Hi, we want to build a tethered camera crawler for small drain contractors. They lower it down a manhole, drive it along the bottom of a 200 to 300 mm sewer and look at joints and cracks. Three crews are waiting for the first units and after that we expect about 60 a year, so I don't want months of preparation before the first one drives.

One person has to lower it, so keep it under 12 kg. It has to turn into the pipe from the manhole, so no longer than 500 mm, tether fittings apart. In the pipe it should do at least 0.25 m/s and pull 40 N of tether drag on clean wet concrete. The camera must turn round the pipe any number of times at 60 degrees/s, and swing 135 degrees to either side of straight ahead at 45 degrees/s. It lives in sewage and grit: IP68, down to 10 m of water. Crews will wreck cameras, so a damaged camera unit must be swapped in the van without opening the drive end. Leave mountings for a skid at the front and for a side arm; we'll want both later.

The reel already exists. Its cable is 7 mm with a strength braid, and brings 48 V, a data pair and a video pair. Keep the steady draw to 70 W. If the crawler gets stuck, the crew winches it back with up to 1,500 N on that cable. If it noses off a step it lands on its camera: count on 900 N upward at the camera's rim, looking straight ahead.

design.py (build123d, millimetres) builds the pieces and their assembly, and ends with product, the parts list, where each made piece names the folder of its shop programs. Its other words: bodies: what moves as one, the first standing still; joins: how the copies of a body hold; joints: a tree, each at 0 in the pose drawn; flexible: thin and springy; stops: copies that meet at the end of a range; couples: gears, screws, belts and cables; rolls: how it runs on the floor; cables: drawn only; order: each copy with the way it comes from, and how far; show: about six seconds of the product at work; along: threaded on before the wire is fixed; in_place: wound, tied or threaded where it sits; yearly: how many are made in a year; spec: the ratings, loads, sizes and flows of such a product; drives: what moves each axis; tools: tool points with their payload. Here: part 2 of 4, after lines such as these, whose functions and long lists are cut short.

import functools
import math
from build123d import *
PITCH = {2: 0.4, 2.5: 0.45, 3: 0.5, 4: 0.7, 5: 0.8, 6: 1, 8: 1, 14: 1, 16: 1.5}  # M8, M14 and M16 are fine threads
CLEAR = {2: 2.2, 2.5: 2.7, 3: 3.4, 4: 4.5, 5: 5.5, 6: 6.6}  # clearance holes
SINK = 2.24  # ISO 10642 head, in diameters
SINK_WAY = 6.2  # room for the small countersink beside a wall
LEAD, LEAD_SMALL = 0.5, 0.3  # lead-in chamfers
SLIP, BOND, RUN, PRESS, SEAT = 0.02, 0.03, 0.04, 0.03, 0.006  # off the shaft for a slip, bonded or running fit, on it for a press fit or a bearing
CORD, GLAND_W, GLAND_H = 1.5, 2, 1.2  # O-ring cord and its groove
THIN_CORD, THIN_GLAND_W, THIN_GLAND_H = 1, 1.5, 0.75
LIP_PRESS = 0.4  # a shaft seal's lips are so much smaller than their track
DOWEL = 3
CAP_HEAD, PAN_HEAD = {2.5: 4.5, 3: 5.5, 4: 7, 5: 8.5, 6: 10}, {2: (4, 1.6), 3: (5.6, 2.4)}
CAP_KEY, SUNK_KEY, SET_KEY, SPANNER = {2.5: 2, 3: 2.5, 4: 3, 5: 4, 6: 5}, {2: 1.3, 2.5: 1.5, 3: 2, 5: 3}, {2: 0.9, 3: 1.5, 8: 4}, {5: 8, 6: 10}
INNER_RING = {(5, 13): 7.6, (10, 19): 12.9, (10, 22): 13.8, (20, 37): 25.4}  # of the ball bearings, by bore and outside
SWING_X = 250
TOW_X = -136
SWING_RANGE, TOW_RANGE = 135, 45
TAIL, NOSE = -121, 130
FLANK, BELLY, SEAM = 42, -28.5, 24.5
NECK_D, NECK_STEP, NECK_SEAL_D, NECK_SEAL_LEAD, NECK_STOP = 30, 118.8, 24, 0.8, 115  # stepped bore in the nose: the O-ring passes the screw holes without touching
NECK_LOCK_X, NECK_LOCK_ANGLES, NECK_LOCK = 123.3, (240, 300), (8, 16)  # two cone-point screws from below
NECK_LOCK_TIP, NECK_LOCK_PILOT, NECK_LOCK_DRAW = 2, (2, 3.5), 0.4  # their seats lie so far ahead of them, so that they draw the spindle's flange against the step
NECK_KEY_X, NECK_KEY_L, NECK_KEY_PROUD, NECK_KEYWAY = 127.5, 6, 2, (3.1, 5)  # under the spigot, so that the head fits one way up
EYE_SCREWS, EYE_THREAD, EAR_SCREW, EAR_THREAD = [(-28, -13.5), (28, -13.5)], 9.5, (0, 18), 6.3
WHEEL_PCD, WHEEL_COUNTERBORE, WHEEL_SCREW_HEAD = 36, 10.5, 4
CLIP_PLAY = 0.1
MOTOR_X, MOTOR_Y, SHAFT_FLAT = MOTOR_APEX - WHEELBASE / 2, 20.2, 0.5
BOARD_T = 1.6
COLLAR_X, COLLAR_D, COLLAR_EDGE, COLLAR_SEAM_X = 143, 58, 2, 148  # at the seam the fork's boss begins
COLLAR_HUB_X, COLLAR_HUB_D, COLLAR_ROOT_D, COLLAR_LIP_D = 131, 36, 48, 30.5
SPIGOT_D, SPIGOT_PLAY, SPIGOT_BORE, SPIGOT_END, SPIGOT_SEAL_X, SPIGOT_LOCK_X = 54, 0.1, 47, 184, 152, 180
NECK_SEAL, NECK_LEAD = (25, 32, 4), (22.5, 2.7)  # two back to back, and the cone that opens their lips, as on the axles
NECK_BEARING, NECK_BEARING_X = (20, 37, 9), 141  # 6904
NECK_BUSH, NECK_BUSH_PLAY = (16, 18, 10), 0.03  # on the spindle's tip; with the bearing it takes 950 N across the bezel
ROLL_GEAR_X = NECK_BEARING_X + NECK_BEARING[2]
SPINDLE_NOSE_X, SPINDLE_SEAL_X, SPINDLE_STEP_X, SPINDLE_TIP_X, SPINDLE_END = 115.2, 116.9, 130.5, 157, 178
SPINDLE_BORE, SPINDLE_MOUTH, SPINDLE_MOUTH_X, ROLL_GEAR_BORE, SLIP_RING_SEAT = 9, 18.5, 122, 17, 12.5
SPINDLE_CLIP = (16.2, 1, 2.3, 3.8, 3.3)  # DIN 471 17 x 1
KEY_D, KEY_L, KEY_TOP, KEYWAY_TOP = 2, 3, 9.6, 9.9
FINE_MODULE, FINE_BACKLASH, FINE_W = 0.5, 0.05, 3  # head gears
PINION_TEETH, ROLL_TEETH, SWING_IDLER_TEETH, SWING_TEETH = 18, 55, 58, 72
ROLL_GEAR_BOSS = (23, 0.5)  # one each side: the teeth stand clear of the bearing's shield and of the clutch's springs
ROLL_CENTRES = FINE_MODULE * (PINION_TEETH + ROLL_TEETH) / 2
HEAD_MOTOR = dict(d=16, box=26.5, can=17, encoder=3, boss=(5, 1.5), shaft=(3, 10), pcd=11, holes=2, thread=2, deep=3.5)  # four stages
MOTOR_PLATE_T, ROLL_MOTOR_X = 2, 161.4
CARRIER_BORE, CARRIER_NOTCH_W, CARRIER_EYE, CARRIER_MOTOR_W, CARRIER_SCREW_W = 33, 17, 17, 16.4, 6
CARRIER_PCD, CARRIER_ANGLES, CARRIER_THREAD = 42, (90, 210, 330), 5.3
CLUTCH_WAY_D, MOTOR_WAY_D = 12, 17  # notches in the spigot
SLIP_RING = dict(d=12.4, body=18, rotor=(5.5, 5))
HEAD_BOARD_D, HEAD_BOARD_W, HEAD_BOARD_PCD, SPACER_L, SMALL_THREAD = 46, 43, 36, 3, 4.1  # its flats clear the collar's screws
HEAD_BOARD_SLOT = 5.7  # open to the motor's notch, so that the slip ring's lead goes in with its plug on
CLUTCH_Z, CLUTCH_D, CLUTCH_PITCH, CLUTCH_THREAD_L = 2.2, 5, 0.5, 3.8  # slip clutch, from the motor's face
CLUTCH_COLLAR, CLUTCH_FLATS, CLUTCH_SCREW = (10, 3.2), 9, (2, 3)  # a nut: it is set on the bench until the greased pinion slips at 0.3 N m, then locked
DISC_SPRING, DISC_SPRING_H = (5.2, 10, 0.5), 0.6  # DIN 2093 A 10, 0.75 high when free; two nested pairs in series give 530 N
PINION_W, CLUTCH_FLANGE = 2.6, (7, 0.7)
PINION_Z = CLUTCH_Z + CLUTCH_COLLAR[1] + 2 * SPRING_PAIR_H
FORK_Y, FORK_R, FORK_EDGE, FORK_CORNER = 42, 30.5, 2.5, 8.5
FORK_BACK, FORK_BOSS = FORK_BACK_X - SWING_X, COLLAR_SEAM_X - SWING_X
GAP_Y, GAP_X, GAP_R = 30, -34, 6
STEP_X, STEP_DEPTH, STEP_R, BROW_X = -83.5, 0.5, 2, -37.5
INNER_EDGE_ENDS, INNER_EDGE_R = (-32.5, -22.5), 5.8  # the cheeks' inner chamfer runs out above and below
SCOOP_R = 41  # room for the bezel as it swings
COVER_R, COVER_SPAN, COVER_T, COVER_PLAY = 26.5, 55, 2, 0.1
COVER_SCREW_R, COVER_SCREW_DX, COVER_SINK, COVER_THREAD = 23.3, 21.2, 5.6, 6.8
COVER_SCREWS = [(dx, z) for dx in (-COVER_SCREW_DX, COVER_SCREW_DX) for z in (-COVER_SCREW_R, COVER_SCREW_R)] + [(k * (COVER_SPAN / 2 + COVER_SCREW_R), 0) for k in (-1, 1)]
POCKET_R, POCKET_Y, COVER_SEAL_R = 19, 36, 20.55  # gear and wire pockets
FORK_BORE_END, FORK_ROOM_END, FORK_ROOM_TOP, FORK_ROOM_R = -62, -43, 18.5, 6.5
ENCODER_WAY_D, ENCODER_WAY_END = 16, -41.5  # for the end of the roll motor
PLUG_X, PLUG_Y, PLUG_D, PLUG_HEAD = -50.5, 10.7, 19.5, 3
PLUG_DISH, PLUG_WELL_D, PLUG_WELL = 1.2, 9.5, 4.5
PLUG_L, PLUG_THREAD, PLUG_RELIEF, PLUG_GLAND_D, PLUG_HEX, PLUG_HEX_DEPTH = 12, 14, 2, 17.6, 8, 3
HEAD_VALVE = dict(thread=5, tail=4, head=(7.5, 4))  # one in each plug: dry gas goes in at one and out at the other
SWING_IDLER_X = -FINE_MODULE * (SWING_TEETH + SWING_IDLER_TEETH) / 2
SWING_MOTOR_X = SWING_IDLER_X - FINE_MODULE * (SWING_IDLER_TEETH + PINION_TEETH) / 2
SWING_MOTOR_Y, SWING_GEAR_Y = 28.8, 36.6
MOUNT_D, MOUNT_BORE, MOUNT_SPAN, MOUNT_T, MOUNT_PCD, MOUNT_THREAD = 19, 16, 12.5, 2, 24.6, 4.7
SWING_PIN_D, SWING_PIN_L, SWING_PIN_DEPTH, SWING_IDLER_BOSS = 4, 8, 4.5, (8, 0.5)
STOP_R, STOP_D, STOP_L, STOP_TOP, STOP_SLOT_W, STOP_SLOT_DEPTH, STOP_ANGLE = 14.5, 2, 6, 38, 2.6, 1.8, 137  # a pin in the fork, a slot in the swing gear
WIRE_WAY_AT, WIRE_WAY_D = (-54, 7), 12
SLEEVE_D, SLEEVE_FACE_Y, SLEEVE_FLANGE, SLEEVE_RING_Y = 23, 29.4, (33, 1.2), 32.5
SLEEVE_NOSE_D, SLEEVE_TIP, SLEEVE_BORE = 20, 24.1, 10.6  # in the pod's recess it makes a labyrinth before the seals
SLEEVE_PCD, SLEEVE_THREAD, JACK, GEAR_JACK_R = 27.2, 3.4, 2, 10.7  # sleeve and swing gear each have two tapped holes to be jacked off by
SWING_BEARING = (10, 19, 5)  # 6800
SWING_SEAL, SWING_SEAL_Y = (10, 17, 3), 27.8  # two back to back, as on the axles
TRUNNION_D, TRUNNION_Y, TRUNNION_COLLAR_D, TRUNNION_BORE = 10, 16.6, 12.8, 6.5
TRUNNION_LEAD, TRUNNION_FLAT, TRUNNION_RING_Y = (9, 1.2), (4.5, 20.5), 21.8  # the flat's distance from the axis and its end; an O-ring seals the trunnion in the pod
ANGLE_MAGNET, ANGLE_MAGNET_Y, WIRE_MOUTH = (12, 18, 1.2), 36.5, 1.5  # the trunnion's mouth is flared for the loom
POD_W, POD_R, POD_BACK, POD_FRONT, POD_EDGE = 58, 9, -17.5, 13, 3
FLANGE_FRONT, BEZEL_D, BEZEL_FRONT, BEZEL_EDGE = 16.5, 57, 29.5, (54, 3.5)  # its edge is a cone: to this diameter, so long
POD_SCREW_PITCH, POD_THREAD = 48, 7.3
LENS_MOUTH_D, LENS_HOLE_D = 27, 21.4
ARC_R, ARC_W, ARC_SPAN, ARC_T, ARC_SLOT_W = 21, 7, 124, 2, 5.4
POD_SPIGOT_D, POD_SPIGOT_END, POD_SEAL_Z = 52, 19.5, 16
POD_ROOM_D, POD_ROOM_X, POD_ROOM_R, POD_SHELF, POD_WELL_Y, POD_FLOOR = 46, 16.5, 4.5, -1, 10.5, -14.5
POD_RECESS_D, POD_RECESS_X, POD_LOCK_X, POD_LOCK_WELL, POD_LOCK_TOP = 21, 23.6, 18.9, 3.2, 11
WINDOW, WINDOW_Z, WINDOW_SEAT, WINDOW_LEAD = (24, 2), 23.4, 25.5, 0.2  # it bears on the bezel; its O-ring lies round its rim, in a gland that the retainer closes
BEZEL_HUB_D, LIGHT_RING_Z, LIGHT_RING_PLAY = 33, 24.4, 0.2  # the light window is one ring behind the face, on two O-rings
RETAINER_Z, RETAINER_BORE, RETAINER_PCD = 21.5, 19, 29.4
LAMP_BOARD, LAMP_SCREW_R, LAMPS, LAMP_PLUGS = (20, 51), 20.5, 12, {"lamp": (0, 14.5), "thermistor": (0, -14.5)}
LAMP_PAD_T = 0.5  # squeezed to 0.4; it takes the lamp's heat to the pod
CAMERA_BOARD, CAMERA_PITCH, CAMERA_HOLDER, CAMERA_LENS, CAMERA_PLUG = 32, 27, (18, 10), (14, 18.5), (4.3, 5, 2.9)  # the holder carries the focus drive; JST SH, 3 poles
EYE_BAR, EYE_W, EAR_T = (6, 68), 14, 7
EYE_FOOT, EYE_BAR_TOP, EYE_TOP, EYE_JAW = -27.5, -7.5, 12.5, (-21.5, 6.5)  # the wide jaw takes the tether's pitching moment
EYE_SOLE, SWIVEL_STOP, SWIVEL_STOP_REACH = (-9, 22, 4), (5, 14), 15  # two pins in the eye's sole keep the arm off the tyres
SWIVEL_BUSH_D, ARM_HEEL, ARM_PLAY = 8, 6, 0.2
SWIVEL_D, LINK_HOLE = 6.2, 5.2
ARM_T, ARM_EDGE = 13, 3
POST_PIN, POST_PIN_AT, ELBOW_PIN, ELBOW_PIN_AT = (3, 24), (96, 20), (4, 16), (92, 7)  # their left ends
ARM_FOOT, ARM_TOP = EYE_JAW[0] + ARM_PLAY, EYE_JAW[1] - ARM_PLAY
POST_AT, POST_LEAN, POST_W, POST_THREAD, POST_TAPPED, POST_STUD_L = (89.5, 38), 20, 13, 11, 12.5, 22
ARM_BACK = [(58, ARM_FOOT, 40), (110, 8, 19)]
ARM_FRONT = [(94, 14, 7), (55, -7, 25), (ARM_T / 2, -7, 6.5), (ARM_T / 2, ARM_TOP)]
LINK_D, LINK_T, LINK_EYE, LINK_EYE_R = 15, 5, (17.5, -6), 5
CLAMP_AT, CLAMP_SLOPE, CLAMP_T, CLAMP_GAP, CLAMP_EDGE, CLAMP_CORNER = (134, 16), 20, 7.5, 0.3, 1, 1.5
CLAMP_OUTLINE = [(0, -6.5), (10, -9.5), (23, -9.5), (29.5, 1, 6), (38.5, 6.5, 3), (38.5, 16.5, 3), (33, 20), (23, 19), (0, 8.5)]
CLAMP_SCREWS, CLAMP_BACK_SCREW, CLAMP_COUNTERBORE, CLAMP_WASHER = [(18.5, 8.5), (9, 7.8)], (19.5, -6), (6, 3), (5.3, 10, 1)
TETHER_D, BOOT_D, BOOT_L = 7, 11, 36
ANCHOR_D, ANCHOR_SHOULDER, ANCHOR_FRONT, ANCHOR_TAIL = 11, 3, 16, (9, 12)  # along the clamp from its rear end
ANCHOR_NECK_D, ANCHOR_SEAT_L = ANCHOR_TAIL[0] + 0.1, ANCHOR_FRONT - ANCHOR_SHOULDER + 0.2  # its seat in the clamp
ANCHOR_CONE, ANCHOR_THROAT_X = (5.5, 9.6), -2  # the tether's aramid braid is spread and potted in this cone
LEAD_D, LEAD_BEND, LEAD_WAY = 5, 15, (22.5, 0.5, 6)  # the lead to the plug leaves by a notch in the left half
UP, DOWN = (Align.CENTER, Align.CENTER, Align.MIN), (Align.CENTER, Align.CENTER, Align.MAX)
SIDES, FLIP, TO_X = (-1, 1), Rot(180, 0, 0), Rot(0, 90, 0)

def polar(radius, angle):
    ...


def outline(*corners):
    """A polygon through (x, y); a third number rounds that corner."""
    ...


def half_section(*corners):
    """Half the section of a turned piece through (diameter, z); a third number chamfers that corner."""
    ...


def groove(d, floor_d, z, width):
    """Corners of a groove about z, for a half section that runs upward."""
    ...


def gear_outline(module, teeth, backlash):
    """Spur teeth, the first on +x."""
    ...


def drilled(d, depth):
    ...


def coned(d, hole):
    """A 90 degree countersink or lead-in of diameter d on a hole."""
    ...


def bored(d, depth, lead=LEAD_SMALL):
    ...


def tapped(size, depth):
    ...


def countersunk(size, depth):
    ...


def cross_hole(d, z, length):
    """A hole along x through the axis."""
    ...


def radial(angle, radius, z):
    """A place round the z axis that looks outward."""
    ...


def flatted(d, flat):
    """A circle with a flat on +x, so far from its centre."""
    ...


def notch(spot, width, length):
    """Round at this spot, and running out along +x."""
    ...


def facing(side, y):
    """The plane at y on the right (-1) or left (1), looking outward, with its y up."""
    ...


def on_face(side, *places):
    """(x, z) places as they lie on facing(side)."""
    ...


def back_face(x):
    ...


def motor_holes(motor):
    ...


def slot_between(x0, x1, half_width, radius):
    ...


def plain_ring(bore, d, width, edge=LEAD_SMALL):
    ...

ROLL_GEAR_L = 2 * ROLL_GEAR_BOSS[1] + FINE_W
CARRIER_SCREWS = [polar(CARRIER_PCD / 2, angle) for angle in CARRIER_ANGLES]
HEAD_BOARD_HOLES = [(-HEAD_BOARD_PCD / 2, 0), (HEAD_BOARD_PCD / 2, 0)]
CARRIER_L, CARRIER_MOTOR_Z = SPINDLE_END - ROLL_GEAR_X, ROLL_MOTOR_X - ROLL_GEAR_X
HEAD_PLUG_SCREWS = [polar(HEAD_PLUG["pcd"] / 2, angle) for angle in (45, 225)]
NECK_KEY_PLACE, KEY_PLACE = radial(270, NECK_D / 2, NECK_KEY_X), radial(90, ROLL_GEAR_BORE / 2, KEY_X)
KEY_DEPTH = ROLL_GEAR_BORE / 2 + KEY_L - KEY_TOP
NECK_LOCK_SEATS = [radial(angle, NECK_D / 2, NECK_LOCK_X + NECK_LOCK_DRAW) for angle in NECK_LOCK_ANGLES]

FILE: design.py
def make_spindle():
    """The seals' track is hardened and plunge-ground."""
    land, nose, (floor, thickness) = NECK_D - SLIP, NECK_SEAL_D - 2 * RUN, SPINDLE_CLIP[:2]
    journal, gear_seat, tip, ring_x = NECK_BEARING[0] - SEAT, ROLL_GEAR_BORE - SLIP, NECK_BUSH[0] - NECK_BUSH_PLAY, SPINDLE_END - SLIP_RING["body"]
    seal = groove(nose, NECK_SEAL_D - 2 * GLAND_H, SPINDLE_SEAL_X, GLAND_W)
    clip = groove(gear_seat, floor, ROLL_GEAR_X + ROLL_GEAR_L + (thickness + CLIP_PLAY) / 2, thickness + CLIP_PLAY)
    with BuildPart() as spindle:
        revolve(half_section((SPINDLE_MOUTH, SPINDLE_NOSE_X, LEAD_SMALL), (nose, SPINDLE_NOSE_X, LEAD_SMALL), *seal, (nose, NECK_STEP), (land, NECK_STEP, LEAD_SMALL), (land, SPINDLE_STEP_X, LEAD_SMALL),
                             (NECK_SEAL[0], SPINDLE_STEP_X, LEAD), (NECK_SEAL[0], NECK_BEARING_X - NECK_LEAD[1]), (NECK_LEAD[0], NECK_BEARING_X), (journal, NECK_BEARING_X),
                             (journal, ROLL_GEAR_X - CLIP_PLAY, LEAD), (gear_seat, ROLL_GEAR_X - CLIP_PLAY), *clip, (gear_seat, SPINDLE_TIP_X - 1), (tip, SPINDLE_TIP_X), (tip, SPINDLE_END, LEAD),
                             (SLIP_RING_SEAT, SPINDLE_END, LEAD_SMALL), (SLIP_RING_SEAT, ring_x), (SPINDLE_BORE, ring_x), (SPINDLE_BORE, SPINDLE_MOUTH_X, LEAD), (SPINDLE_MOUTH, SPINDLE_MOUTH_X)), Axis.Z)
        with Locations(*NECK_LOCK_SEATS):
            drilled(*NECK_LOCK_PILOT)
            coned(NECK_LOCK[0], NECK_LOCK_PILOT[0])
        with Locations(NECK_KEY_PLACE):
            drilled(DOWEL, NECK_KEY_L - NECK_KEY_PROUD)
        with Locations(KEY_PLACE):
            drilled(KEY_D, KEY_DEPTH)
        with Locations(*[Pos(x, y, SPINDLE_MOUTH_X) * FLIP for x, y in HEAD_PLUG_SCREWS]):
            tapped(2, SMALL_THREAD)
    return spindle.part


def make_collar():
    spigot, seal_end, seat = SPIGOT_D - SPIGOT_PLAY, COLLAR_HUB_X + 2 * NECK_SEAL[2], NECK_BEARING[1] - 2 * SEAT
    with BuildPart() as collar:
        revolve(half_section((NECK_SEAL[1], COLLAR_HUB_X, LEAD), (COLLAR_HUB_D, COLLAR_HUB_X), (COLLAR_ROOT_D, COLLAR_X), (COLLAR_D, COLLAR_X, COLLAR_EDGE),
                             (COLLAR_D, COLLAR_SEAM_X, LEAD_SMALL), (spigot, COLLAR_SEAM_X),
                             *groove(spigot, SPIGOT_D - 2 * GLAND_H, SPIGOT_SEAL_X, GLAND_W), (spigot, SPIGOT_END, 1), (SPIGOT_BORE, SPIGOT_END, LEAD), (SPIGOT_BORE, ROLL_GEAR_X),
                             (seat, ROLL_GEAR_X, LEAD_SMALL), (seat, NECK_BEARING_X), (COLLAR_LIP_D, NECK_BEARING_X), (COLLAR_LIP_D, seal_end),
                             (NECK_SEAL[1], seal_end)), Axis.Z)
        with Locations((0, -ROLL_CENTRES, SPIGOT_END)):
            drilled(CLUTCH_WAY_D, SPIGOT_END - ROLL_GEAR_X)
            drilled(MOTOR_WAY_D, SPIGOT_END - ROLL_MOTOR_X + LEAD)
            with Locations((0, -MOTOR_WAY_D / 2)):
                Box(MOTOR_WAY_D, MOTOR_WAY_D, SPIGOT_END - ROLL_MOTOR_X + LEAD, align=DOWN, mode=Mode.SUBTRACT)
        with Locations(Plane.XY.offset(ROLL_GEAR_X)), Locations(*CARRIER_SCREWS):
            tapped(2.5, CARRIER_THREAD)
        cross_hole(3, SPIGOT_LOCK_X, SPIGOT_D)
    return collar.part


def make_roll_gear():
    """Stands still on the spindle; the head's pinion walks round it."""
    boss_d, boss_l = ROLL_GEAR_BOSS
    with BuildPart() as gear:
        Cylinder(boss_d / 2, ROLL_GEAR_L, align=UP)
        extrude(Pos(Z=boss_l) * gear_outline(FINE_MODULE, ROLL_TEETH, FINE_BACKLASH), FINE_W, dir=(0, 0, 1))
        with Locations(Rot(180, 0, 0)):
            bored(ROLL_GEAR_BORE, ROLL_GEAR_L)
        Box(KEYWAY_TOP, KEY_D + RUN, ROLL_GEAR_L, align=(Align.MIN, Align.CENTER, Align.MIN), mode=Mode.SUBTRACT)
    return gear.part


def motor_way(width):
    return Rot(0, 0, 270) * notch((ROLL_CENTRES, 0), width, width)


def carrier_notches():
    """For the roll motor, and for the heads of the carrier's screws."""
    return [motor_way(CARRIER_MOTOR_W), *[Rot(0, 0, angle) * notch((CARRIER_PCD / 2, 0), CARRIER_SCREW_W, CARRIER_SCREW_W) for angle in CARRIER_ANGLES]]


def make_carrier():
    """Holds the bearing in, and carries the bush, the roll motor and the head board."""
    hollow, outside, bush_z = CARRIER_MOTOR_Z - MOTOR_PLATE_T, SPIGOT_BORE - SPIGOT_PLAY, CARRIER_L - NECK_BUSH[2]
    with BuildPart() as carrier:
        revolve(half_section((CARRIER_BORE, 0), (outside, 0, LEAD), (outside, CARRIER_L, LEAD_SMALL), (NECK_BUSH[1], CARRIER_L, LEAD_SMALL), (NECK_BUSH[1], bush_z), (CARRIER_EYE, bush_z),
                             (CARRIER_EYE, hollow), (CARRIER_BORE, hollow)), Axis.Z)
        with Locations((0, -CARRIER_EYE / 2)):
            Box(CARRIER_NOTCH_W, SPIGOT_BORE, hollow, align=(Align.CENTER, Align.MAX, Align.MIN), mode=Mode.SUBTRACT)
        for sketch in carrier_notches():
            extrude(Pos(Z=CARRIER_MOTOR_Z) * sketch, CARRIER_L - CARRIER_MOTOR_Z, dir=(0, 0, 1), mode=Mode.SUBTRACT)
        with Locations(Location((0, -ROLL_CENTRES, hollow), (180, 0, 0))):
            drilled(HEAD_MOTOR["boss"][0], MOTOR_PLATE_T)
            with Locations(*motor_holes(HEAD_MOTOR)):
                countersunk(HEAD_MOTOR["thread"], MOTOR_PLATE_T)
        with Locations(Plane.XY.offset(CARRIER_MOTOR_Z)), Locations(*CARRIER_SCREWS):
            drilled(CLEAR[2.5], CARRIER_MOTOR_Z)
        with Locations(Plane.XY.offset(CARRIER_L)), Locations(*HEAD_BOARD_HOLES):
            tapped(2, SMALL_THREAD)
    return carrier.part


def head_board_outline():
    with BuildSketch() as sketch:
        Circle(HEAD_BOARD_D / 2)
        Rectangle(HEAD_BOARD_W, HEAD_BOARD_D + 1, mode=Mode.INTERSECT)
        add([motor_way(MOTOR_WAY_D), Rot(0, 0, 270) * notch((0, 0), HEAD_BOARD_SLOT, ROLL_CENTRES)], mode=Mode.SUBTRACT)
    return sketch.sketch


def make_head_board():
    with BuildPart() as board:
        extrude(head_board_outline(), BOARD_T)
        with Locations(Plane.XY.offset(BOARD_T)), Locations(*HEAD_BOARD_HOLES):
            drilled(CLEAR[2], BOARD_T)
    return board.part


# ================================================================ slip clutch of both head motors; z runs from the motor's face
def clutch_bore():
    shaft = HEAD_MOTOR["shaft"][0]
    return flatted(shaft + 2 * BOND, shaft / 2 - SHAFT_FLAT + BOND)


def make_clutch_hub():
    """Threaded for the collar; the motor's flat drives its D bore."""
    (flange_d, flange_t), face = CLUTCH_FLANGE, PINION_Z + PINION_W
    with BuildPart() as hub:
        revolve(half_section((0, CLUTCH_Z), (CLUTCH_D - RUN, CLUTCH_Z, LEAD_SMALL), (CLUTCH_D - RUN, face), (flange_d, face), (flange_d, face + flange_t), (0, face + flange_t)), Axis.Z)
        extrude(clutch_bore(), face + flange_t, mode=Mode.SUBTRACT)
    return hub.part


def make_clutch_collar():
    d, width = CLUTCH_COLLAR
    with BuildPart() as collar:
        revolve(half_section((CLUTCH_D, 0), (d, 0, 0.2), (d, width, 0.2), (CLUTCH_D, width)), Axis.Z)
        Box(d, CLUTCH_FLATS, width, align=UP, mode=Mode.INTERSECT)
        with Locations(radial(0, d / 2, width / 2)):
            drilled(CLUTCH_SCREW[0], d / 2)
    return collar.part


def make_head_pinion():
    with BuildPart() as gear:
        extrude(gear_outline(FINE_MODULE, PINION_TEETH, FINE_BACKLASH), PINION_W, dir=(0, 0, 1))
        with Locations((0, 0, PINION_W)):
            drilled(CLUTCH_D, PINION_W)
    return gear.part


# ================================================================ fork and pod swing
COVER_X, COVER_Y = -COVER_SPAN / 2, FORK_Y - COVER_T
STEP_Z = FORK_R - STEP_DEPTH
MOUNT_L = POCKET_Y - SWING_MOTOR_Y
MOUNT_SCREWS = [(0, -MOUNT_PCD / 2), (0, MOUNT_PCD / 2)]
SLEEVE_SCREWS, SLEEVE_JACKS = ([polar(SLEEVE_PCD / 2, angle + turn) for turn in (0, 180)] for angle in (45, 135))
GEAR_JACKS = [(0, -GEAR_JACK_R), (0, GEAR_JACK_R)]
SLEEVE_SEAT_Y, SWING_BEARING_Y = POCKET_Y - SLEEVE_FLANGE[1], POCKET_Y - SWING_BEARING[2]
VALVE_SEAT = PLUG_HEAD - PLUG_WELL - PLUG_HEX_DEPTH - LEAD


def cheek_oval(radius):
    with BuildSketch() as sketch:
        SlotCenterToCenter(COVER_SPAN, 2 * radius)
    return sketch.sketch


def cheek_outline(back=FORK_BACK):
    with BuildSketch() as sketch:
        Circle(FORK_R)
        Rectangle(-back, 2 * FORK_R, align=(Align.MAX, Align.CENTER))
    return sketch.sketch


def fork_room():
    with BuildSketch() as sketch:
        Circle(SPIGOT_D / 2 - LEAD_SMALL)
        with Locations((0, FORK_ROOM_TOP)):
            Rectangle(SPIGOT_D, SPIGOT_D, align=(Align.CENTER, Align.MIN), mode=Mode.SUBTRACT)
        fillet(sketch.vertices().group_by(Axis.Y)[-1], FORK_ROOM_R)
    return sketch.sketch


def fork_step():
    return slot_between(STEP_X, BROW_X + 2 * FORK_EDGE, GAP_Y + FORK_EDGE, STEP_R)


def mount_flange(grow=0):
    with BuildSketch() as sketch:
        SlotCenterToCenter(MOUNT_SPAN, MOUNT_D + 2 * grow, rotation=90)
    return sketch.sketch


def stop_slot():
    with BuildSketch() as sketch:
        SlotArc(Edge.make_circle(STOP_R, start_angle=-STOP_ANGLE, end_angle=STOP_ANGLE), STOP_SLOT_W)
    return sketch.sketch

def make_fork():
    top_end, bottom_end = INNER_EDGE_ENDS
    reach = FORK_R - FORK_EDGE
    with BuildPart() as inner_edge:  # chamfer inside the left cheek
        bevel = outline((reach, GAP_Y), (FORK_R + 1, GAP_Y), (FORK_R + 1, GAP_Y + FORK_EDGE + 1))
        revolve(Rot(Y=-90) * bevel, Axis.Y, 180)
        for way, end in ((1, top_end), (-1, bottom_end)):
            extrude(Rot(Y=-90 * way) * bevel, -end, dir=(-1, 0, 0))
            with Locations(Location((end, GAP_Y, way * (reach + INNER_EDGE_R)), (-90, 0, 0))):
                Cone(INNER_EDGE_R, INNER_EDGE_R - FORK_EDGE - 1, FORK_EDGE + 1, arc_size=360, align=UP)
    with BuildPart() as fork:
        extrude(Plane.XZ * cheek_outline(), FORK_Y, both=True)
        chamfer([edge for edge in fork.edges() if abs(edge.center().Y) > GAP_Y and edge.center().X > FORK_BACK + 1], FORK_EDGE)
        for side in (-1, 1):
            corner = outline((FORK_BACK, side * FORK_Y), (FORK_BACK + FORK_CORNER, side * FORK_Y), (FORK_BACK, side * (FORK_Y - FORK_CORNER)))
            extrude(corner, FORK_R, both=True, mode=Mode.SUBTRACT)
        # room for the pod, with the brow and the sunk top above it
        extrude(slot_between(GAP_X, 2 * FORK_R, GAP_Y, GAP_R), FORK_R, both=True, mode=Mode.SUBTRACT)
        run = GAP_X + GAP_R - BROW_X + STEP_DEPTH + 1
        brow = outline((BROW_X - STEP_DEPTH, FORK_R), (BROW_X - STEP_DEPTH + run, FORK_R), (BROW_X - STEP_DEPTH + run, FORK_R - run))
        extrude(Plane.XZ * brow, GAP_Y, both=True, mode=Mode.SUBTRACT)
        Sphere(SCOOP_R, arc_size1=math.degrees(math.asin((-GAP_X - 1) / SCOOP_R)), rotation=(0, -90, 0), align=None, mode=Mode.SUBTRACT)
        add([inner_edge.part, inner_edge.part.mirror(Plane.XZ)], mode=Mode.SUBTRACT)
        extrude(Pos(Z=STEP_Z) * fork_step(), STEP_DEPTH, mode=Mode.SUBTRACT)
        # boss and motor room, open to the collar
        revolve(Plane.YZ * half_section((0, FORK_BOSS), (COLLAR_D, FORK_BOSS, LEAD_SMALL), (COLLAR_D, FORK_BACK), (0, FORK_BACK)), Axis.X)
        with Locations(back_face(FORK_BOSS)):
            bored(SPIGOT_D, FORK_BORE_END - FORK_BOSS, LEAD)
            with Locations((0, ROLL_CENTRES)):
                drilled(ENCODER_WAY_D, ENCODER_WAY_END - FORK_BOSS)
        extrude(Plane.YZ.offset(FORK_BORE_END) * fork_room(), FORK_ROOM_END - FORK_BORE_END, dir=(1, 0, 0), mode=Mode.SUBTRACT)
        with Locations((PLUG_X, -PLUG_Y, STEP_Z), (PLUG_X, PLUG_Y, STEP_Z)):
            drilled(PLUG_D, PLUG_HEAD)
            drilled(PLUG_GLAND_D, PLUG_HEAD + GLAND_H)
            drilled(PLUG_THREAD, STEP_Z - FORK_ROOM_TOP + FORK_ROOM_R)
        # cheeks: cover seat, seal groove, pocket, sleeve bore and the collar's screw
        for side in (-1, 1):
            middle = Pos(-side * COVER_X, 0)
            extrude(facing(side, FORK_Y) * middle * cheek_oval(COVER_R + COVER_PLAY), COVER_T, dir=(0, -side, 0), mode=Mode.SUBTRACT)
            seal = cheek_oval(COVER_SEAL_R + THIN_GLAND_W / 2) - cheek_oval(COVER_SEAL_R - THIN_GLAND_W / 2)
            extrude(facing(side, COVER_Y) * middle * seal, THIN_GLAND_H, dir=(0, -side, 0), mode=Mode.SUBTRACT)
            extrude(facing(side, COVER_Y) * middle * cheek_oval(POCKET_R), COVER_Y - POCKET_Y, dir=(0, -side, 0), mode=Mode.SUBTRACT)
            with Locations(facing(side, COVER_Y) * middle), Locations(*COVER_SCREWS):
                tapped(3, COVER_THREAD)
            with Locations(facing(side, POCKET_Y)):
                drilled(SLEEVE_FLANGE[0] + 0.2, SLEEVE_FLANGE[1])
                with Locations((0, 0, -SLEEVE_FLANGE[1])):
                    bored(SLEEVE_D, POCKET_Y - GAP_Y)
                    with Locations(*SLEEVE_SCREWS):
                        tapped(2, SLEEVE_THREAD)
                with Locations(*on_face(side, (SPIGOT_LOCK_X - SWING_X, 0))):
                    countersunk(3, POCKET_Y - SPIGOT_BORE / 2)
        # the right pocket holds the swing gears, the left one the wires
        gear_side = facing(-1, POCKET_Y)
        extrude(gear_side * Pos(SWING_MOTOR_X, 0) * mount_flange(0.1), MOUNT_T, dir=(0, 1, 0), mode=Mode.SUBTRACT)
        with Locations(gear_side):
            with Locations((SWING_MOTOR_X, 0, -MOUNT_T)):
                drilled(MOUNT_D, POCKET_Y - SPIGOT_BORE / 4)
                with Locations(*MOUNT_SCREWS):
                    tapped(2.5, MOUNT_THREAD)
            with Locations((SWING_IDLER_X, 0)):
                bored(SWING_PIN_D, SWING_PIN_DEPTH)
            with Locations((STOP_R, 0)):
                drilled(STOP_D, POCKET_Y + STOP_L - STOP_TOP)
        with Locations(facing(1, POCKET_Y)), Locations(*on_face(1, WIRE_WAY_AT)):
            bored(WIRE_WAY_D, POCKET_Y - SPIGOT_BORE / 4, LEAD)
    return fork.part


def make_cheek_cover():
    with BuildPart() as cover:
        extrude(cheek_oval(COVER_R), COVER_T)
        with Locations(Plane.XY.offset(COVER_T)), Locations(*COVER_SCREWS):
            drilled(CLEAR[3] - 0.2, COVER_T)
            coned(COVER_SINK, CLEAR[3] - 0.2)
    return cover.part


def make_top_plug():
    """Closes a gas port of the head, and carries its valve; z = 0 is the underside of its head."""
    relief, well = PLUG_THREAD - 1.4 * PITCH[PLUG_THREAD], PLUG_HEAD - PLUG_WELL
    with BuildPart() as plug:
        revolve(half_section((0, PLUG_HEAD - PLUG_L), (PLUG_THREAD, PLUG_HEAD - PLUG_L, 0.8), (PLUG_THREAD, -GLAND_H - PLUG_RELIEF), (relief, -GLAND_H - PLUG_RELIEF), (relief, -GLAND_H), (PLUG_THREAD, -GLAND_H),
                             (PLUG_THREAD, 0), (PLUG_D - 0.2, 0), (PLUG_D - 0.2, PLUG_HEAD), (PLUG_D - 1.2, PLUG_HEAD), (PLUG_WELL_D, PLUG_HEAD - PLUG_DISH), (PLUG_WELL_D, well), (0, well)), Axis.Z)
        with BuildSketch(Plane.XY.offset(well)):
            RegularPolygon(PLUG_HEX / 2, 6, major_radius=False)
        extrude(amount=-PLUG_HEX_DEPTH, mode=Mode.SUBTRACT)
        with Locations((0, 0, well)):
            drilled(PLUG_HEX, well - VALVE_SEAT)
            drilled(HEAD_VALVE["thread"], PLUG_L)
    return plug.part


def make_swing_mount():
    with BuildPart() as mount:
        Cylinder((MOUNT_D - RUN) / 2, MOUNT_L, align=UP)
        extrude(Pos(Z=MOUNT_L - MOUNT_T) * mount_flange(), MOUNT_T)
        with Locations(Plane.XY.offset(MOUNT_L)):
            drilled(MOUNT_BORE, MOUNT_L - MOTOR_PLATE_T)
            drilled(HEAD_MOTOR["boss"][0], MOUNT_L)
            with Locations(*MOUNT_SCREWS):
                countersunk(2.5, MOUNT_T)
        with Locations(Plane.XY.offset(MOTOR_PLATE_T)), Locations(*motor_holes(HEAD_MOTOR)):
            countersunk(HEAD_MOTOR["thread"], MOTOR_PLATE_T)
            Cylinder(SINK_WAY / 2, MOUNT_L, align=UP, mode=Mode.SUBTRACT)
    return mount.part


def make_swing_idler():
    boss_d, boss_l = SWING_IDLER_BOSS
    with BuildPart() as gear:
        extrude(gear_outline(FINE_MODULE, SWING_IDLER_TEETH, FINE_BACKLASH), FINE_W, dir=(0, 0, 1))
        Cylinder(boss_d / 2, boss_l, align=DOWN)
        with Locations((0, 0, FINE_W)):
            drilled(SWING_PIN_D + RUN, FINE_W + boss_l)
    return gear.part


def swing_gear_bore():
    """Its flat drives the trunnion, and clocks the stop slot to the pod."""
    return flatted(TRUNNION_D, TRUNNION_FLAT[0] + BOND)


def make_swing_gear():
    with BuildPart() as gear:
        extrude(gear_outline(FINE_MODULE, SWING_TEETH, FINE_BACKLASH), FINE_W, dir=(0, 0, 1))
        extrude(swing_gear_bore(), FINE_W, mode=Mode.SUBTRACT)
        extrude(stop_slot(), STOP_SLOT_DEPTH, dir=(0, 0, 1), mode=Mode.SUBTRACT)
        with Locations(Plane.XY.offset(FINE_W)), Locations(*GEAR_JACKS):
            drilled(JACK, FINE_W)
    return gear.part


def make_sleeve():
    """Holds both lip seals and the bearing, which go in from the flange; an O-ring seals it in the fork."""
    (flange_d, flange_t), outside, lip = SLEEVE_FLANGE, SLEEVE_D - RUN, SWING_SEAL_Y - SWING_SEAL[2]
    with BuildPart() as sleeve:
        revolve(half_section((SLEEVE_BORE, SLEEVE_TIP), (SLEEVE_NOSE_D, SLEEVE_TIP, LEAD_SMALL), (SLEEVE_NOSE_D, SLEEVE_FACE_Y), (outside, SLEEVE_FACE_Y, LEAD),
                             *groove(outside, SLEEVE_D - 2 * THIN_GLAND_H, SLEEVE_RING_Y, THIN_GLAND_W), (outside, SLEEVE_SEAT_Y), (flange_d, SLEEVE_SEAT_Y), (flange_d, POCKET_Y),
                             (SWING_BEARING[1], POCKET_Y, LEAD_SMALL), (SWING_BEARING[1], SWING_BEARING_Y), (SWING_SEAL[1], SWING_BEARING_Y, LEAD_SMALL), (SWING_SEAL[1], lip), (SLEEVE_BORE, lip)), Axis.Z)
        with Locations(Plane.XY.offset(POCKET_Y)):
            with Locations(*SLEEVE_SCREWS):
                countersunk(2, flange_t)
            with Locations(*SLEEVE_JACKS):
                drilled(JACK, flange_t)
            with Locations((STOP_R, 0)):
                drilled(CLEAR[STOP_D], flange_t)
    return sleeve.part


def trunnion(seat_d, seat_y, seat_l, mouth):
    """Hollow, with a flat on +x for the pod's set screw. Hardened and plunge-ground; flat and groove pass the lips under a fitting sleeve."""
    shank_d, journal, (lead_d, lead_l), (flat, flat_end) = TRUNNION_D - SLIP, TRUNNION_D + SEAT, TRUNNION_LEAD, TRUNNION_FLAT
    with BuildPart() as shaft:
        revolve(half_section((TRUNNION_BORE, TRUNNION_Y, LEAD_SMALL), (lead_d, TRUNNION_Y), (shank_d, TRUNNION_Y + lead_l), *groove(shank_d, TRUNNION_D - 2 * THIN_GLAND_H, TRUNNION_RING_Y, THIN_GLAND_W),
                             (shank_d, SWING_BEARING_Y - LEAD_SMALL), (journal, SWING_BEARING_Y), (journal, POCKET_Y), (TRUNNION_COLLAR_D, POCKET_Y), (TRUNNION_COLLAR_D, seat_y), (seat_d, seat_y),
                             (seat_d, seat_y + seat_l, LEAD_SMALL), (TRUNNION_BORE, seat_y + seat_l, mouth)), Axis.Z)
        with Locations((flat, 0, flat_end)):
            Box(TRUNNION_D, TRUNNION_D, TRUNNION_D, align=(Align.MIN, Align.CENTER, Align.MAX), mode=Mode.SUBTRACT)
    return shaft.part


def make_drive_trunnion():
    blank = trunnion(TRUNNION_D - BOND, SWING_GEAR_Y, FINE_W, LEAD)
    with BuildPart() as shaft:
        add(blank)
        with Locations((TRUNNION_FLAT[0], 0, SWING_GEAR_Y)):
            Box(TRUNNION_D, TRUNNION_D, FINE_W, align=(Align.MIN, Align.CENTER, Align.MIN), mode=Mode.SUBTRACT)  # for the swing gear
    return shaft.part


def make_wire_trunnion():
    return trunnion(ANGLE_MAGNET[0] - RUN, ANGLE_MAGNET_Y, ANGLE_MAGNET[2], WIRE_MOUTH)


# ================================================================ pod
POD_SCREWS = [(x * POD_SCREW_PITCH / 2, y * POD_SCREW_PITCH / 2) for x in (-1, 1) for y in (-1, 1)]
CAMERA_SCREWS = [(x * CAMERA_PITCH / 2, y * CAMERA_PITCH / 2) for x in (-1, 1) for y in (-1, 1)]
RETAINER_SCREWS = [polar(RETAINER_PCD / 2, 90 + 120 * k) for k in range(3)]
LAMP_SCREWS = [(0, -LAMP_SCREW_R), (0, LAMP_SCREW_R)]
FACE_BACK = BEZEL_FRONT - ARC_T
LIGHT_SEAL_Z = (LIGHT_RING_Z + FACE_BACK) / 2


def pod_outline():
    return slot_between(-POD_W / 2, POD_W / 2, POD_W / 2, POD_R)


def pod_room():
    with BuildSketch() as sketch:
        Circle(POD_ROOM_D / 2)
        Rectangle(2 * POD_ROOM_X, 2 * POD_ROOM_D, mode=Mode.INTERSECT)
        fillet(sketch.vertices(), POD_ROOM_R)
    return sketch.sketch


def pod_well():
    return slot_between(-POD_ROOM_X, POD_ROOM_X, POD_WELL_Y, POD_ROOM_R)


def light_arcs(width):
    with BuildSketch() as sketch, PolarLocations(0, 2):
        SlotArc(Edge.make_circle(ARC_R, start_angle=-ARC_SPAN / 2, end_angle=ARC_SPAN / 2), width)
    return sketch.sketch


def make_pod():
    spigot = POD_SPIGOT_D - 2 * RUN
    with BuildPart() as pod:
        extrude(Pos(Z=POD_BACK) * pod_outline(), POD_FRONT - POD_BACK)
        fillet(pod.edges().group_by(Axis.Z)[0], POD_EDGE)
        revolve(half_section((0, POD_FRONT), (spigot, POD_FRONT), *groove(spigot, POD_SPIGOT_D - 2 * GLAND_H, POD_SEAL_Z, GLAND_W), (spigot, POD_SPIGOT_END, LEAD), (0, POD_SPIGOT_END)), Axis.Z)
        extrude(Pos(Z=POD_SHELF) * pod_room(), POD_SPIGOT_END - POD_SHELF, mode=Mode.SUBTRACT)
        extrude(Pos(Z=POD_FLOOR) * pod_well(), POD_SHELF - POD_FLOOR, mode=Mode.SUBTRACT)
        with Locations(Plane.XY.offset(POD_FRONT)), Locations(*POD_SCREWS):
            tapped(3, POD_THREAD)
        with Locations(Plane.XY.offset(POD_SHELF)), Locations(*CAMERA_SCREWS):
            tapped(2, SMALL_THREAD)
        cross_hole(TRUNNION_D, 0, POD_W)
        for side in (-1, 1):
            with Locations(Location((side * POD_W / 2, 0, 0), (0, side * 90, 0))):
                bored(POD_RECESS_D, POD_W / 2 - POD_RECESS_X, LEAD)
                with Locations((0, 0, POD_RECESS_X - POD_W / 2)):
                    coned(TRUNNION_D + 2 * LEAD, TRUNNION_D)
            with Locations((side * POD_LOCK_X, 0, POD_SPIGOT_END)):
                drilled(POD_LOCK_WELL, POD_SPIGOT_END - POD_LOCK_TOP)
                drilled(3, POD_SPIGOT_END)
    return pod.part


def make_bezel():
    """Two bridges between the light openings carry the hub with the lens window."""
    throat, window, gland = BEZEL_FRONT - (LENS_MOUTH_D - LENS_HOLE_D) / 2, WINDOW[0] + 0.1, WINDOW[0] + 2 * THIN_GLAND_H
    with BuildPart() as bezel:
        extrude(Pos(Z=POD_FRONT) * pod_outline(), FLANGE_FRONT - POD_FRONT)
        revolve(half_section((0, FLANGE_FRONT), (BEZEL_D, FLANGE_FRONT), (BEZEL_D, BEZEL_FRONT - BEZEL_EDGE[1]), (BEZEL_EDGE[0], BEZEL_FRONT), (0, BEZEL_FRONT)), Axis.Z)
        revolve(half_section((0, POD_FRONT), (POD_SPIGOT_D + 2 * LEAD, POD_FRONT), (POD_SPIGOT_D, POD_FRONT + LEAD), (POD_SPIGOT_D, FACE_BACK), (BEZEL_HUB_D, FACE_BACK), (BEZEL_HUB_D, WINDOW_Z, LEAD),
                             (gland, WINDOW_Z, WINDOW_LEAD), (gland, WINDOW_Z + THIN_GLAND_W), (window, WINDOW_Z + THIN_GLAND_W), (window, WINDOW_SEAT),
                             (LENS_HOLE_D, WINDOW_SEAT), (LENS_HOLE_D, throat), (LENS_MOUTH_D, BEZEL_FRONT), (0, BEZEL_FRONT)), Axis.Z, mode=Mode.SUBTRACT)
        extrude(Pos(Z=FACE_BACK) * light_arcs(ARC_W), ARC_T, dir=(0, 0, 1), mode=Mode.SUBTRACT)
        with Locations(Plane.XY.offset(FLANGE_FRONT)), Locations(*POD_SCREWS):
            drilled(CLEAR[3], FLANGE_FRONT - POD_FRONT)
        with Locations(*[Location((x, y, WINDOW_Z), (180, 0, 0)) for x, y in RETAINER_SCREWS]):
            tapped(2, SMALL_THREAD)
    return bezel.part


def make_light_window():
    """The gas presses it against the bezel's face, the water against the retainer; its two raised arcs fill the openings."""
    bore, outside = BEZEL_HUB_D + LIGHT_RING_PLAY, POD_SPIGOT_D - LIGHT_RING_PLAY
    outer, inner = groove(outside, POD_SPIGOT_D - 2 * THIN_GLAND_H, LIGHT_SEAL_Z, THIN_GLAND_W), groove(bore, BEZEL_HUB_D + 2 * THIN_GLAND_H, LIGHT_SEAL_Z, THIN_GLAND_W)
    with BuildPart() as window:
        revolve(half_section((bore, LIGHT_RING_Z), (outside, LIGHT_RING_Z), *outer, (outside, FACE_BACK), (bore, FACE_BACK), *inner[::-1]), Axis.Z)
        extrude(Pos(Z=FACE_BACK) * light_arcs(ARC_W - LIGHT_RING_PLAY), ARC_T, dir=(0, 0, 1))
    return window.part


def make_retainer():
    """Holds both windows, and carries the lamp board, whose LEDs stand in its slots."""
    step, outside = BEZEL_HUB_D + LIGHT_RING_PLAY, POD_SPIGOT_D - LIGHT_RING_PLAY
    with BuildPart() as ring:
        revolve(half_section((RETAINER_BORE, RETAINER_Z), (outside, RETAINER_Z), (outside, LIGHT_RING_Z, LEAD_SMALL), (step, LIGHT_RING_Z), (step, WINDOW_Z), (RETAINER_BORE, WINDOW_Z)), Axis.Z)
        extrude(Pos(Z=RETAINER_Z) * light_arcs(ARC_SLOT_W), LIGHT_RING_Z - RETAINER_Z, dir=(0, 0, 1), mode=Mode.SUBTRACT)
        with Locations(Pos(Z=RETAINER_Z) * FLIP):
            with Locations(*[(x, -y) for x, y in RETAINER_SCREWS]):
                countersunk(2, WINDOW_Z - RETAINER_Z)
            with Locations(*LAMP_SCREWS):
                drilled(2, LIGHT_RING_Z - RETAINER_Z)
    return ring.part


def make_lamp_pad():
    with BuildPart() as pad:
        with BuildSketch():
            Circle(LAMP_BOARD[1] / 2)
            add(pod_room(), mode=Mode.SUBTRACT)
        extrude(amount=LAMP_PAD_T)
    return pad.part


def make_lamp_board():
    with BuildPart() as board:
        with BuildSketch():
            Circle(LAMP_BOARD[1] / 2)
            Circle(LAMP_BOARD[0] / 2, mode=Mode.SUBTRACT)
            with Locations(*LAMP_SCREWS):
                Circle(CLEAR[2] / 2, mode=Mode.SUBTRACT)
        extrude(amount=BOARD_T)
    return board.part


# ================================================================ tow gear
EYE_REACH = TAIL - TOW_X
POST = Location(POST_AT, POST_LEAN) * Rot(-90, 0, 0)  # in the arm: z along the post
CLAMP = Location(CLAMP_AT, -CLAMP_SLOPE) * Rot(0, 180, 0)  # in the arm: x forward along the tether, z to the right
CLAMP_EYE = tuple((CLAMP.inverse() * POST * Pos(LINK_EYE[0], 0, LINK_EYE[1])).position)[:2]
SWIVEL_STOPS = [tuple((Rot(0, 0, 180 + side * TOW_RANGE) * Pos(SWIVEL_STOP_REACH, side * (ARM_T + SWIVEL_STOP[0]) / 2)).position)[:2] for side in SIDES]


def ear_outline():
    return outline((EYE_REACH - EAR_T, -EYE_W / 2), (EYE_REACH, -EYE_W / 2), (EYE_REACH, EYE_W / 2), (EYE_REACH - EAR_T, EYE_W / 2))


def jaw_outline():
    with BuildSketch() as sketch:
        Circle(EYE_W / 2)
        Rectangle(EYE_REACH, EYE_W, align=(Align.MIN, Align.CENTER))
    return sketch.sketch


def eye_outline():
    bar_t, bar_l = EYE_BAR
    right = [(0, -EYE_W / 2), (EYE_REACH - bar_t, -EYE_W / 2, 6.5), (EYE_REACH - bar_t, -bar_l / 2, 2), (EYE_REACH, -bar_l / 2)]
    with BuildSketch() as sketch:
        add(outline(*right, *[(x, -y, *rest) for x, y, *rest in reversed(right)]))
        Circle(EYE_W / 2)
    return sketch.sketch


def sole_outline():
    (back, half_width, corner), (bar_t, bar_l) = EYE_SOLE, EYE_BAR
    right = [(back, -half_width, corner), (EYE_REACH - bar_t, -half_width, 6.5), (EYE_REACH - bar_t, -bar_l / 2, 2), (EYE_REACH, -bar_l / 2)]
    return outline(*right, *[(x, -y, *rest) for x, y, *rest in reversed(right)])


def make_tow_eye():
    """Its origin lies on the swivel, at axle height."""
    floor, roof = EYE_JAW
    with BuildPart() as eye:
        for sketch, top in ((sole_outline(), floor), (eye_outline(), EYE_BAR_TOP), (jaw_outline(), EYE_TOP), (ear_outline(), SEAM)):
            extrude(Pos(Z=EYE_FOOT) * sketch, top - EYE_FOOT, dir=(0, 0, 1))
        with Locations((EYE_REACH - EAR_T, 0, floor)):
            Box(2 * EYE_W, 2 * EYE_W, roof - floor, align=(Align.MAX, Align.CENTER, Align.MIN), mode=Mode.SUBTRACT)
        with Locations((0, 0, EYE_TOP)):
            drilled(SWIVEL_D, EYE_TOP - roof)
            drilled(6, EYE_TOP - EYE_FOOT)
        with Locations(Plane.XY.offset(floor)), Locations(*SWIVEL_STOPS):
            drilled(SWIVEL_STOP[0], floor - EYE_FOOT)
        with Locations(back_face(EYE_REACH - EAR_T)), Locations(*[(y, -z) for y, z in (*EYE_SCREWS, EAR_SCREW)]):
            drilled(CLEAR[5], EAR_T)
    return eye.part


def make_swivel_bush():
    """The bolt clamps it in the jaw, and the arm turns on it."""
    with BuildPart() as bush:
        revolve(half_section((SWIVEL_D, EYE_JAW[0]), (SWIVEL_BUSH_D, EYE_JAW[0], 0.2), (SWIVEL_BUSH_D, EYE_JAW[1], 0.2), (SWIVEL_D, EYE_JAW[1])), Axis.Z)
    return bush.part


def post_top(rise=0):
    """The rear and the front corner of the post's top."""
    return [tuple((POST * Pos(way * POST_W / 2, 0, rise)).position)[:2] for way in (1, -1)]


def arm_outline():
    return outline((-ARM_HEEL, ARM_FOOT), *ARM_BACK, *post_top(), *ARM_FRONT, (-ARM_HEEL, ARM_TOP))


def make_tow_arm():
    with BuildPart() as arm:
        extrude(arm_outline(), ARM_T / 2, both=True)
        top = arm.faces().sort_by_distance((*POST_AT, 0))[0]
        fillet(arm.faces().filter_by(Plane.XY).edges() - top.edges(), ARM_EDGE)
        with Locations(Location((0, ARM_TOP, 0), (-90, 0, 0))):
            drilled(SWIVEL_BUSH_D + 0.1, ARM_TOP - ARM_FOOT)
        with Locations(POST):
            tapped(6, POST_TAPPED)
        for (d, _), spot in ((POST_PIN, POST_PIN_AT), (ELBOW_PIN, ELBOW_PIN_AT)):
            with Locations((*spot, ARM_T / 2)):
                drilled(d, ARM_T)
    return arm.part


def link_plan():
    with BuildSketch() as sketch:
        Circle(LINK_D / 2)
        Rectangle(LINK_EYE[0] + LINK_EYE_R, LINK_T, align=(Align.MIN, Align.CENTER))
        fillet(sketch.vertices().filter_by_position(Axis.X, 0, LINK_D / 2 - 0.1), 3.5)
    return sketch.sketch


def link_side():
    (x, z), r = LINK_EYE, LINK_EYE_R
    return outline((-LINK_D / 2, 0), (LINK_D / 2 + 2.5, 0, 2.5), (x - 3, z - r, 4.5), (x + r, z - r, 4.5), (x + r, z + 3, r), (x - 4, LINK_T, r), (-LINK_D / 2, LINK_T))


def make_tow_link():
    with BuildPart() as link:
        extrude(link_plan(), LINK_D, both=True)
        extrude(Plane.XZ * link_side(), LINK_D, both=True, mode=Mode.INTERSECT)
        with Locations((0, 0, LINK_T)):
            drilled(SWIVEL_D, LINK_T)
        with Locations(Plane.XZ.offset(LINK_T / 2)), Locations(LINK_EYE):
            drilled(LINK_HOLE, LINK_T)
    return link.part


def clamp_outline():
    return outline(*[(*corner, CLAMP_CORNER)[:3] for corner in CLAMP_OUTLINE])


def clamp_relief():
    """Room for the link's tongue; it runs out into the groove."""
    (x, y), r = CLAMP_EYE, LINK_EYE_R + 1
    return outline((x - r, -1, 3), (x + 2 * r, -1), (x + 2 * r, y + 2 * r), (x - r, y + 2 * r))


def lead_way():
    return notch(LEAD_WAY[:2], LEAD_WAY[2], 2 * CLAMP_T)


def clamp_half(side):
    """One half of the tether clamp, on the right (1) or left (-1) of the split; the anchor pulls on the shoulder of its seat."""
    inside, outside = side * CLAMP_GAP / 2, side * CLAMP_T
    with BuildPart() as half:
        extrude(Pos(Z=inside) * clamp_outline(), CLAMP_T - CLAMP_GAP / 2, dir=(0, 0, side))
        chamfer(half.faces().sort_by(Axis.Z)[-(side > 0)].edges(), CLAMP_EDGE)
        extrude(clamp_relief(), LINK_T / 2, dir=(0, 0, side), mode=Mode.SUBTRACT)
        with Locations(back_face(0)):
            drilled(TETHER_D, 6 * CLAMP_T)
            drilled(ANCHOR_NECK_D, ANCHOR_SHOULDER)
        with Locations(back_face(ANCHOR_SHOULDER)):
            drilled(ANCHOR_D, ANCHOR_SEAT_L)
        if side < 0:
            extrude(lead_way(), CLAMP_T, dir=(0, 0, side), mode=Mode.SUBTRACT)
        heads, threads = (CLAMP_SCREWS, [CLAMP_BACK_SCREW]) if side > 0 else ([CLAMP_BACK_SCREW], CLAMP_SCREWS)
        face = lambda *places: [Location((x, y, outside), (90 - 90 * side, 0, 0)) for x, y in places]
        with Locations(*face(*heads)):
            drilled(*CLAMP_COUNTERBORE)
            drilled(CLEAR[3], CLAMP_T)
        with Locations(*face(*threads)):
            drilled(3, CLAMP_T)
        with Locations(*face(CLAMP_EYE)):
            drilled(CLEAR[5] if side > 0 else 5, CLAMP_T)
    return half.part


def make_right_clamp():
    return clamp_half(1)


def make_left_clamp():
    return clamp_half(-1)


def make_anchor():
    """Ends the tether; z runs forward from the clamp's rear end."""
    (tail_d, tail_l), (throat, mouth), jacket = ANCHOR_TAIL, ANCHOR_CONE, TETHER_D + 0.1
    with BuildPart() as anchor:
        revolve(half_section((jacket, -tail_l, LEAD_SMALL), (tail_d, -tail_l, LEAD_SMALL), (tail_d, ANCHOR_SHOULDER), (ANCHOR_D, ANCHOR_SHOULDER), (ANCHOR_D, ANCHOR_FRONT),
                             (mouth, ANCHOR_FRONT), (throat, ANCHOR_THROAT_X + 1), (throat, ANCHOR_THROAT_X), (jacket, ANCHOR_THROAT_X)), Axis.Z)
    return anchor.part


def make_potting():
    throat, mouth = ANCHOR_CONE
    with BuildPart() as resin:
        revolve(half_section((0, ANCHOR_THROAT_X), (throat, ANCHOR_THROAT_X), (throat, ANCHOR_THROAT_X + 1), (mouth, ANCHOR_FRONT), (0, ANCHOR_FRONT)), Axis.Z)
    return resin.part


# ================================================================ bought parts
def shank(size, length):
    return [(0, -length), (size, -length, 0.6 * PITCH[size])]


def hexagon(across_flats, z, height):
    with BuildSketch(Plane.XY.offset(z)) as sketch:
        RegularPolygon(across_flats / 2, 6, major_radius=False)
    return extrude(sketch.sketch, height, mode=Mode.PRIVATE)


def socket_screw(key, top, depth, *corners):
    socket = hexagon(key, top - depth, depth)
    with BuildPart() as screw:
        revolve(half_section(*corners, (0, top)), Axis.Z)
        add(socket, mode=Mode.SUBTRACT)
    return screw.part


def cross_screw(size, top, *corners):
    with BuildPart() as screw:
        revolve(half_section(*corners, (0, top)), Axis.Z)
        for plane in (Plane.XZ, Plane.YZ):
            wing = outline((-0.53 * size, top), (-0.15 * size, top - 0.55 * size), (0.15 * size, top - 0.55 * size), (0.53 * size, top))
            extrude(plane * wing, 0.12 * size, both=True, mode=Mode.SUBTRACT)
    return screw.part


def make_cap_screw(size, length):
    return socket_screw(CAP_KEY[size], size, 0.55 * size, *shank(size, length), (size, 0), (CAP_HEAD[size], 0), (CAP_HEAD[size], size, 0.1 * size))


def make_wheel_screw():
    return socket_screw(4, WHEEL_SCREW_HEAD, 3, *shank(6, 10), (6, 0), (CAP_HEAD[6], 0), (CAP_HEAD[6], WHEEL_SCREW_HEAD, LEAD))


def make_sunk_screw(size, length):
    return socket_screw(SUNK_KEY[size], 0, 0.44 * size, *shank(size, length), (size, (1 - SINK) * size / 2), (SINK * size, 0))

def make_cover_screw():
    return cross_screw(3, 0, *shank(3, 8), (3, (3 - COVER_SINK) / 2), (COVER_SINK, 0))


def make_pan_screw(size, length):
    d, height = PAN_HEAD[size]
    return cross_screw(size, height, *shank(size, length), (size, 0), (d, 0), (d, 0.45 * height), (0.85 * d, 0.8 * height), (0.57 * d, height))


def make_button_screw(length):
    return socket_screw(SUNK_KEY[5], 2.75, 1.7, *shank(5, length), (5, 0), (9.5, 0), (9.5, 0.4), (8.6, 1.1), (6.6, 2.1), (3.8, 2.75))


def make_set_screw(size, length):
    return socket_screw(SET_KEY[size], 0, 0.4 * length, *shank(size, length), (size, 0))


def make_cone_screw(size, length):
    return socket_screw(SET_KEY[size], 0, 0.6 * size, (0, -length), (NECK_LOCK_TIP, -length), (size, (size - NECK_LOCK_TIP) / 2 - length), (size, 0))


def make_hex_bolt(size, length):
    head = hexagon(SPANNER[size], 0, 0.7 * size)
    with BuildPart() as bolt:
        revolve(half_section(*shank(size, length), (size, 0), (0, 0)), Axis.Z)
        add(head)
    return bolt.part


def make_stud(size, length):
    with BuildPart() as stud:
        revolve(half_section(*shank(size, length), (size, 0), (0, 0)), Axis.Z)
    return stud.part


def make_dome_nut():
    body = hexagon(SPANNER[6], 0, 4.8)
    with BuildPart() as nut:
        Cylinder(4.75, 12, align=UP)
        fillet(nut.edges().sort_by(Axis.Z)[-1], 4.5)
        add(body)
        Cylinder(3, 7.2, align=UP, mode=Mode.SUBTRACT)
    return nut.part


def make_dowel(d, length):
    with BuildPart() as dowel:
        revolve(half_section((0, 0), (d, 0, 0.1 * d), (d, length, 0.1 * d), (0, length)), Axis.Z)
    return dowel.part


def make_inner_ring(bore, d, width):
    return plain_ring(bore, INNER_RING[bore, d], width, 0.15)


def make_outer_ring(bore, d, width):
    with BuildPart() as ring:
        shield, race = INNER_RING[bore, d] + 0.1, d - (INNER_RING[bore, d] - bore)
        revolve(half_section((shield, 0.3), (race, 0.3), (race, 0), (d, 0, 0.15), (d, width, 0.15), (race, width), (race, width - 0.3), (shield, width - 0.3)), Axis.Z)
    return ring.part


def make_lip_seal(shaft, d, width):
    """Two lips; it holds the pressure on its open side, at the top."""
    section = [(0.45, 0), (1, 0), (1, 1), (0.8, 1), (0.8, 0.35), (0.5, 0.35), (0.5, 0.9), (0.25, 0.9), (0, 0.7), (0.25, 0.35), (0, 0.2), (0, 0.12)]
    with BuildPart() as seal:
        revolve(half_section(*[(shaft - LIP_PRESS + (d - shaft + LIP_PRESS) * across, width * along) for across, along in section]), Axis.Z)
    return seal.part


def make_circlip(groove_d, thickness, width, lugs, gap):
    with BuildPart() as clip:
        with BuildSketch():
            with Locations((0, 0.2 * width)):
                Circle(groove_d / 2 + 0.8 * width)
            Rectangle(gap + 1.8 * lugs, groove_d + lugs, align=(Align.CENTER, Align.MAX))
            Circle(groove_d / 2 + lugs, mode=Mode.INTERSECT)
            Circle(groove_d / 2, mode=Mode.SUBTRACT)
            Rectangle(gap, groove_d + lugs, align=(Align.CENTER, Align.MAX), mode=Mode.SUBTRACT)
        extrude(amount=thickness)
    return clip.part


def make_split_ring(bore, d, length, gap):
    """A spring pin, a retaining ring or a wrapped bush, as fitted."""
    with BuildPart() as ring:
        revolve(half_section((bore, 0), (d, 0, 0.1), (d, length, 0.1), (bore, length)), Axis.Z)
        Box(gap, d, length, align=(Align.CENTER, Align.MAX, Align.MIN), mode=Mode.SUBTRACT)
    return ring.part


def make_spring_pin(d, length):
    return make_split_ring(0.6 * d, d, length, 0.1 * d)


def make_o_ring(bore, cord):
    with BuildPart() as ring:
        Torus((bore + cord) / 2, cord / 2)
    return ring.part


def make_laid_ring(around, cord):
    """An O-ring as it lies in a groove round this outline."""
    path = around.face().outer_wire()
    with BuildPart() as ring:
        with BuildSketch(Plane(path @ 0, z_dir=path % 0)):
            Circle(cord / 2)
        sweep(path=path)
    return ring.part


def make_disc_spring():
    bore, d, thickness = DISC_SPRING
    with BuildPart() as spring:
        revolve(half_section((d, 0), (d, thickness), (bore, DISC_SPRING_H), (bore, DISC_SPRING_H - thickness)), Axis.Z)
    return spring.part


def motor_length(motor):
    return motor["box"] + motor["can"] + motor["encoder"]


def make_gearmotor(motor):
    """Gearbox, motor and encoder run down from the face at z = 0."""
    d, (boss_d, boss_l), bore, can = motor["d"], motor["boss"], motor["shaft"][0] + 0.1, -motor["box"] - motor["can"]
    with BuildPart() as case:
        revolve(half_section((0, -motor_length(motor)), (d - 1, -motor_length(motor), LEAD), (d - 1, can), (d, can), *groove(d, d - 0.6, -motor["box"], LEAD), (d, 0, LEAD_SMALL),
                             (boss_d, 0), (boss_d, boss_l), (bore, boss_l), (bore, -motor["deep"]), (0, -motor["deep"])), Axis.Z)
        with Locations(*motor_holes(motor)):
            drilled(motor["thread"], motor["deep"])
    return case.part


def make_motor_shaft(motor):
    d, length = motor["shaft"]
    with BuildPart() as shaft:
        revolve(half_section((0, -motor["deep"]), (d, -motor["deep"]), (d, length, LEAD_SMALL), (0, length)), Axis.Z)
        with Locations((d / 2 - SHAFT_FLAT, 0, motor["boss"][1] + LEAD)):
            Box(d, d, length, align=(Align.MIN, Align.CENTER, Align.MIN), mode=Mode.SUBTRACT)
    return shaft.part
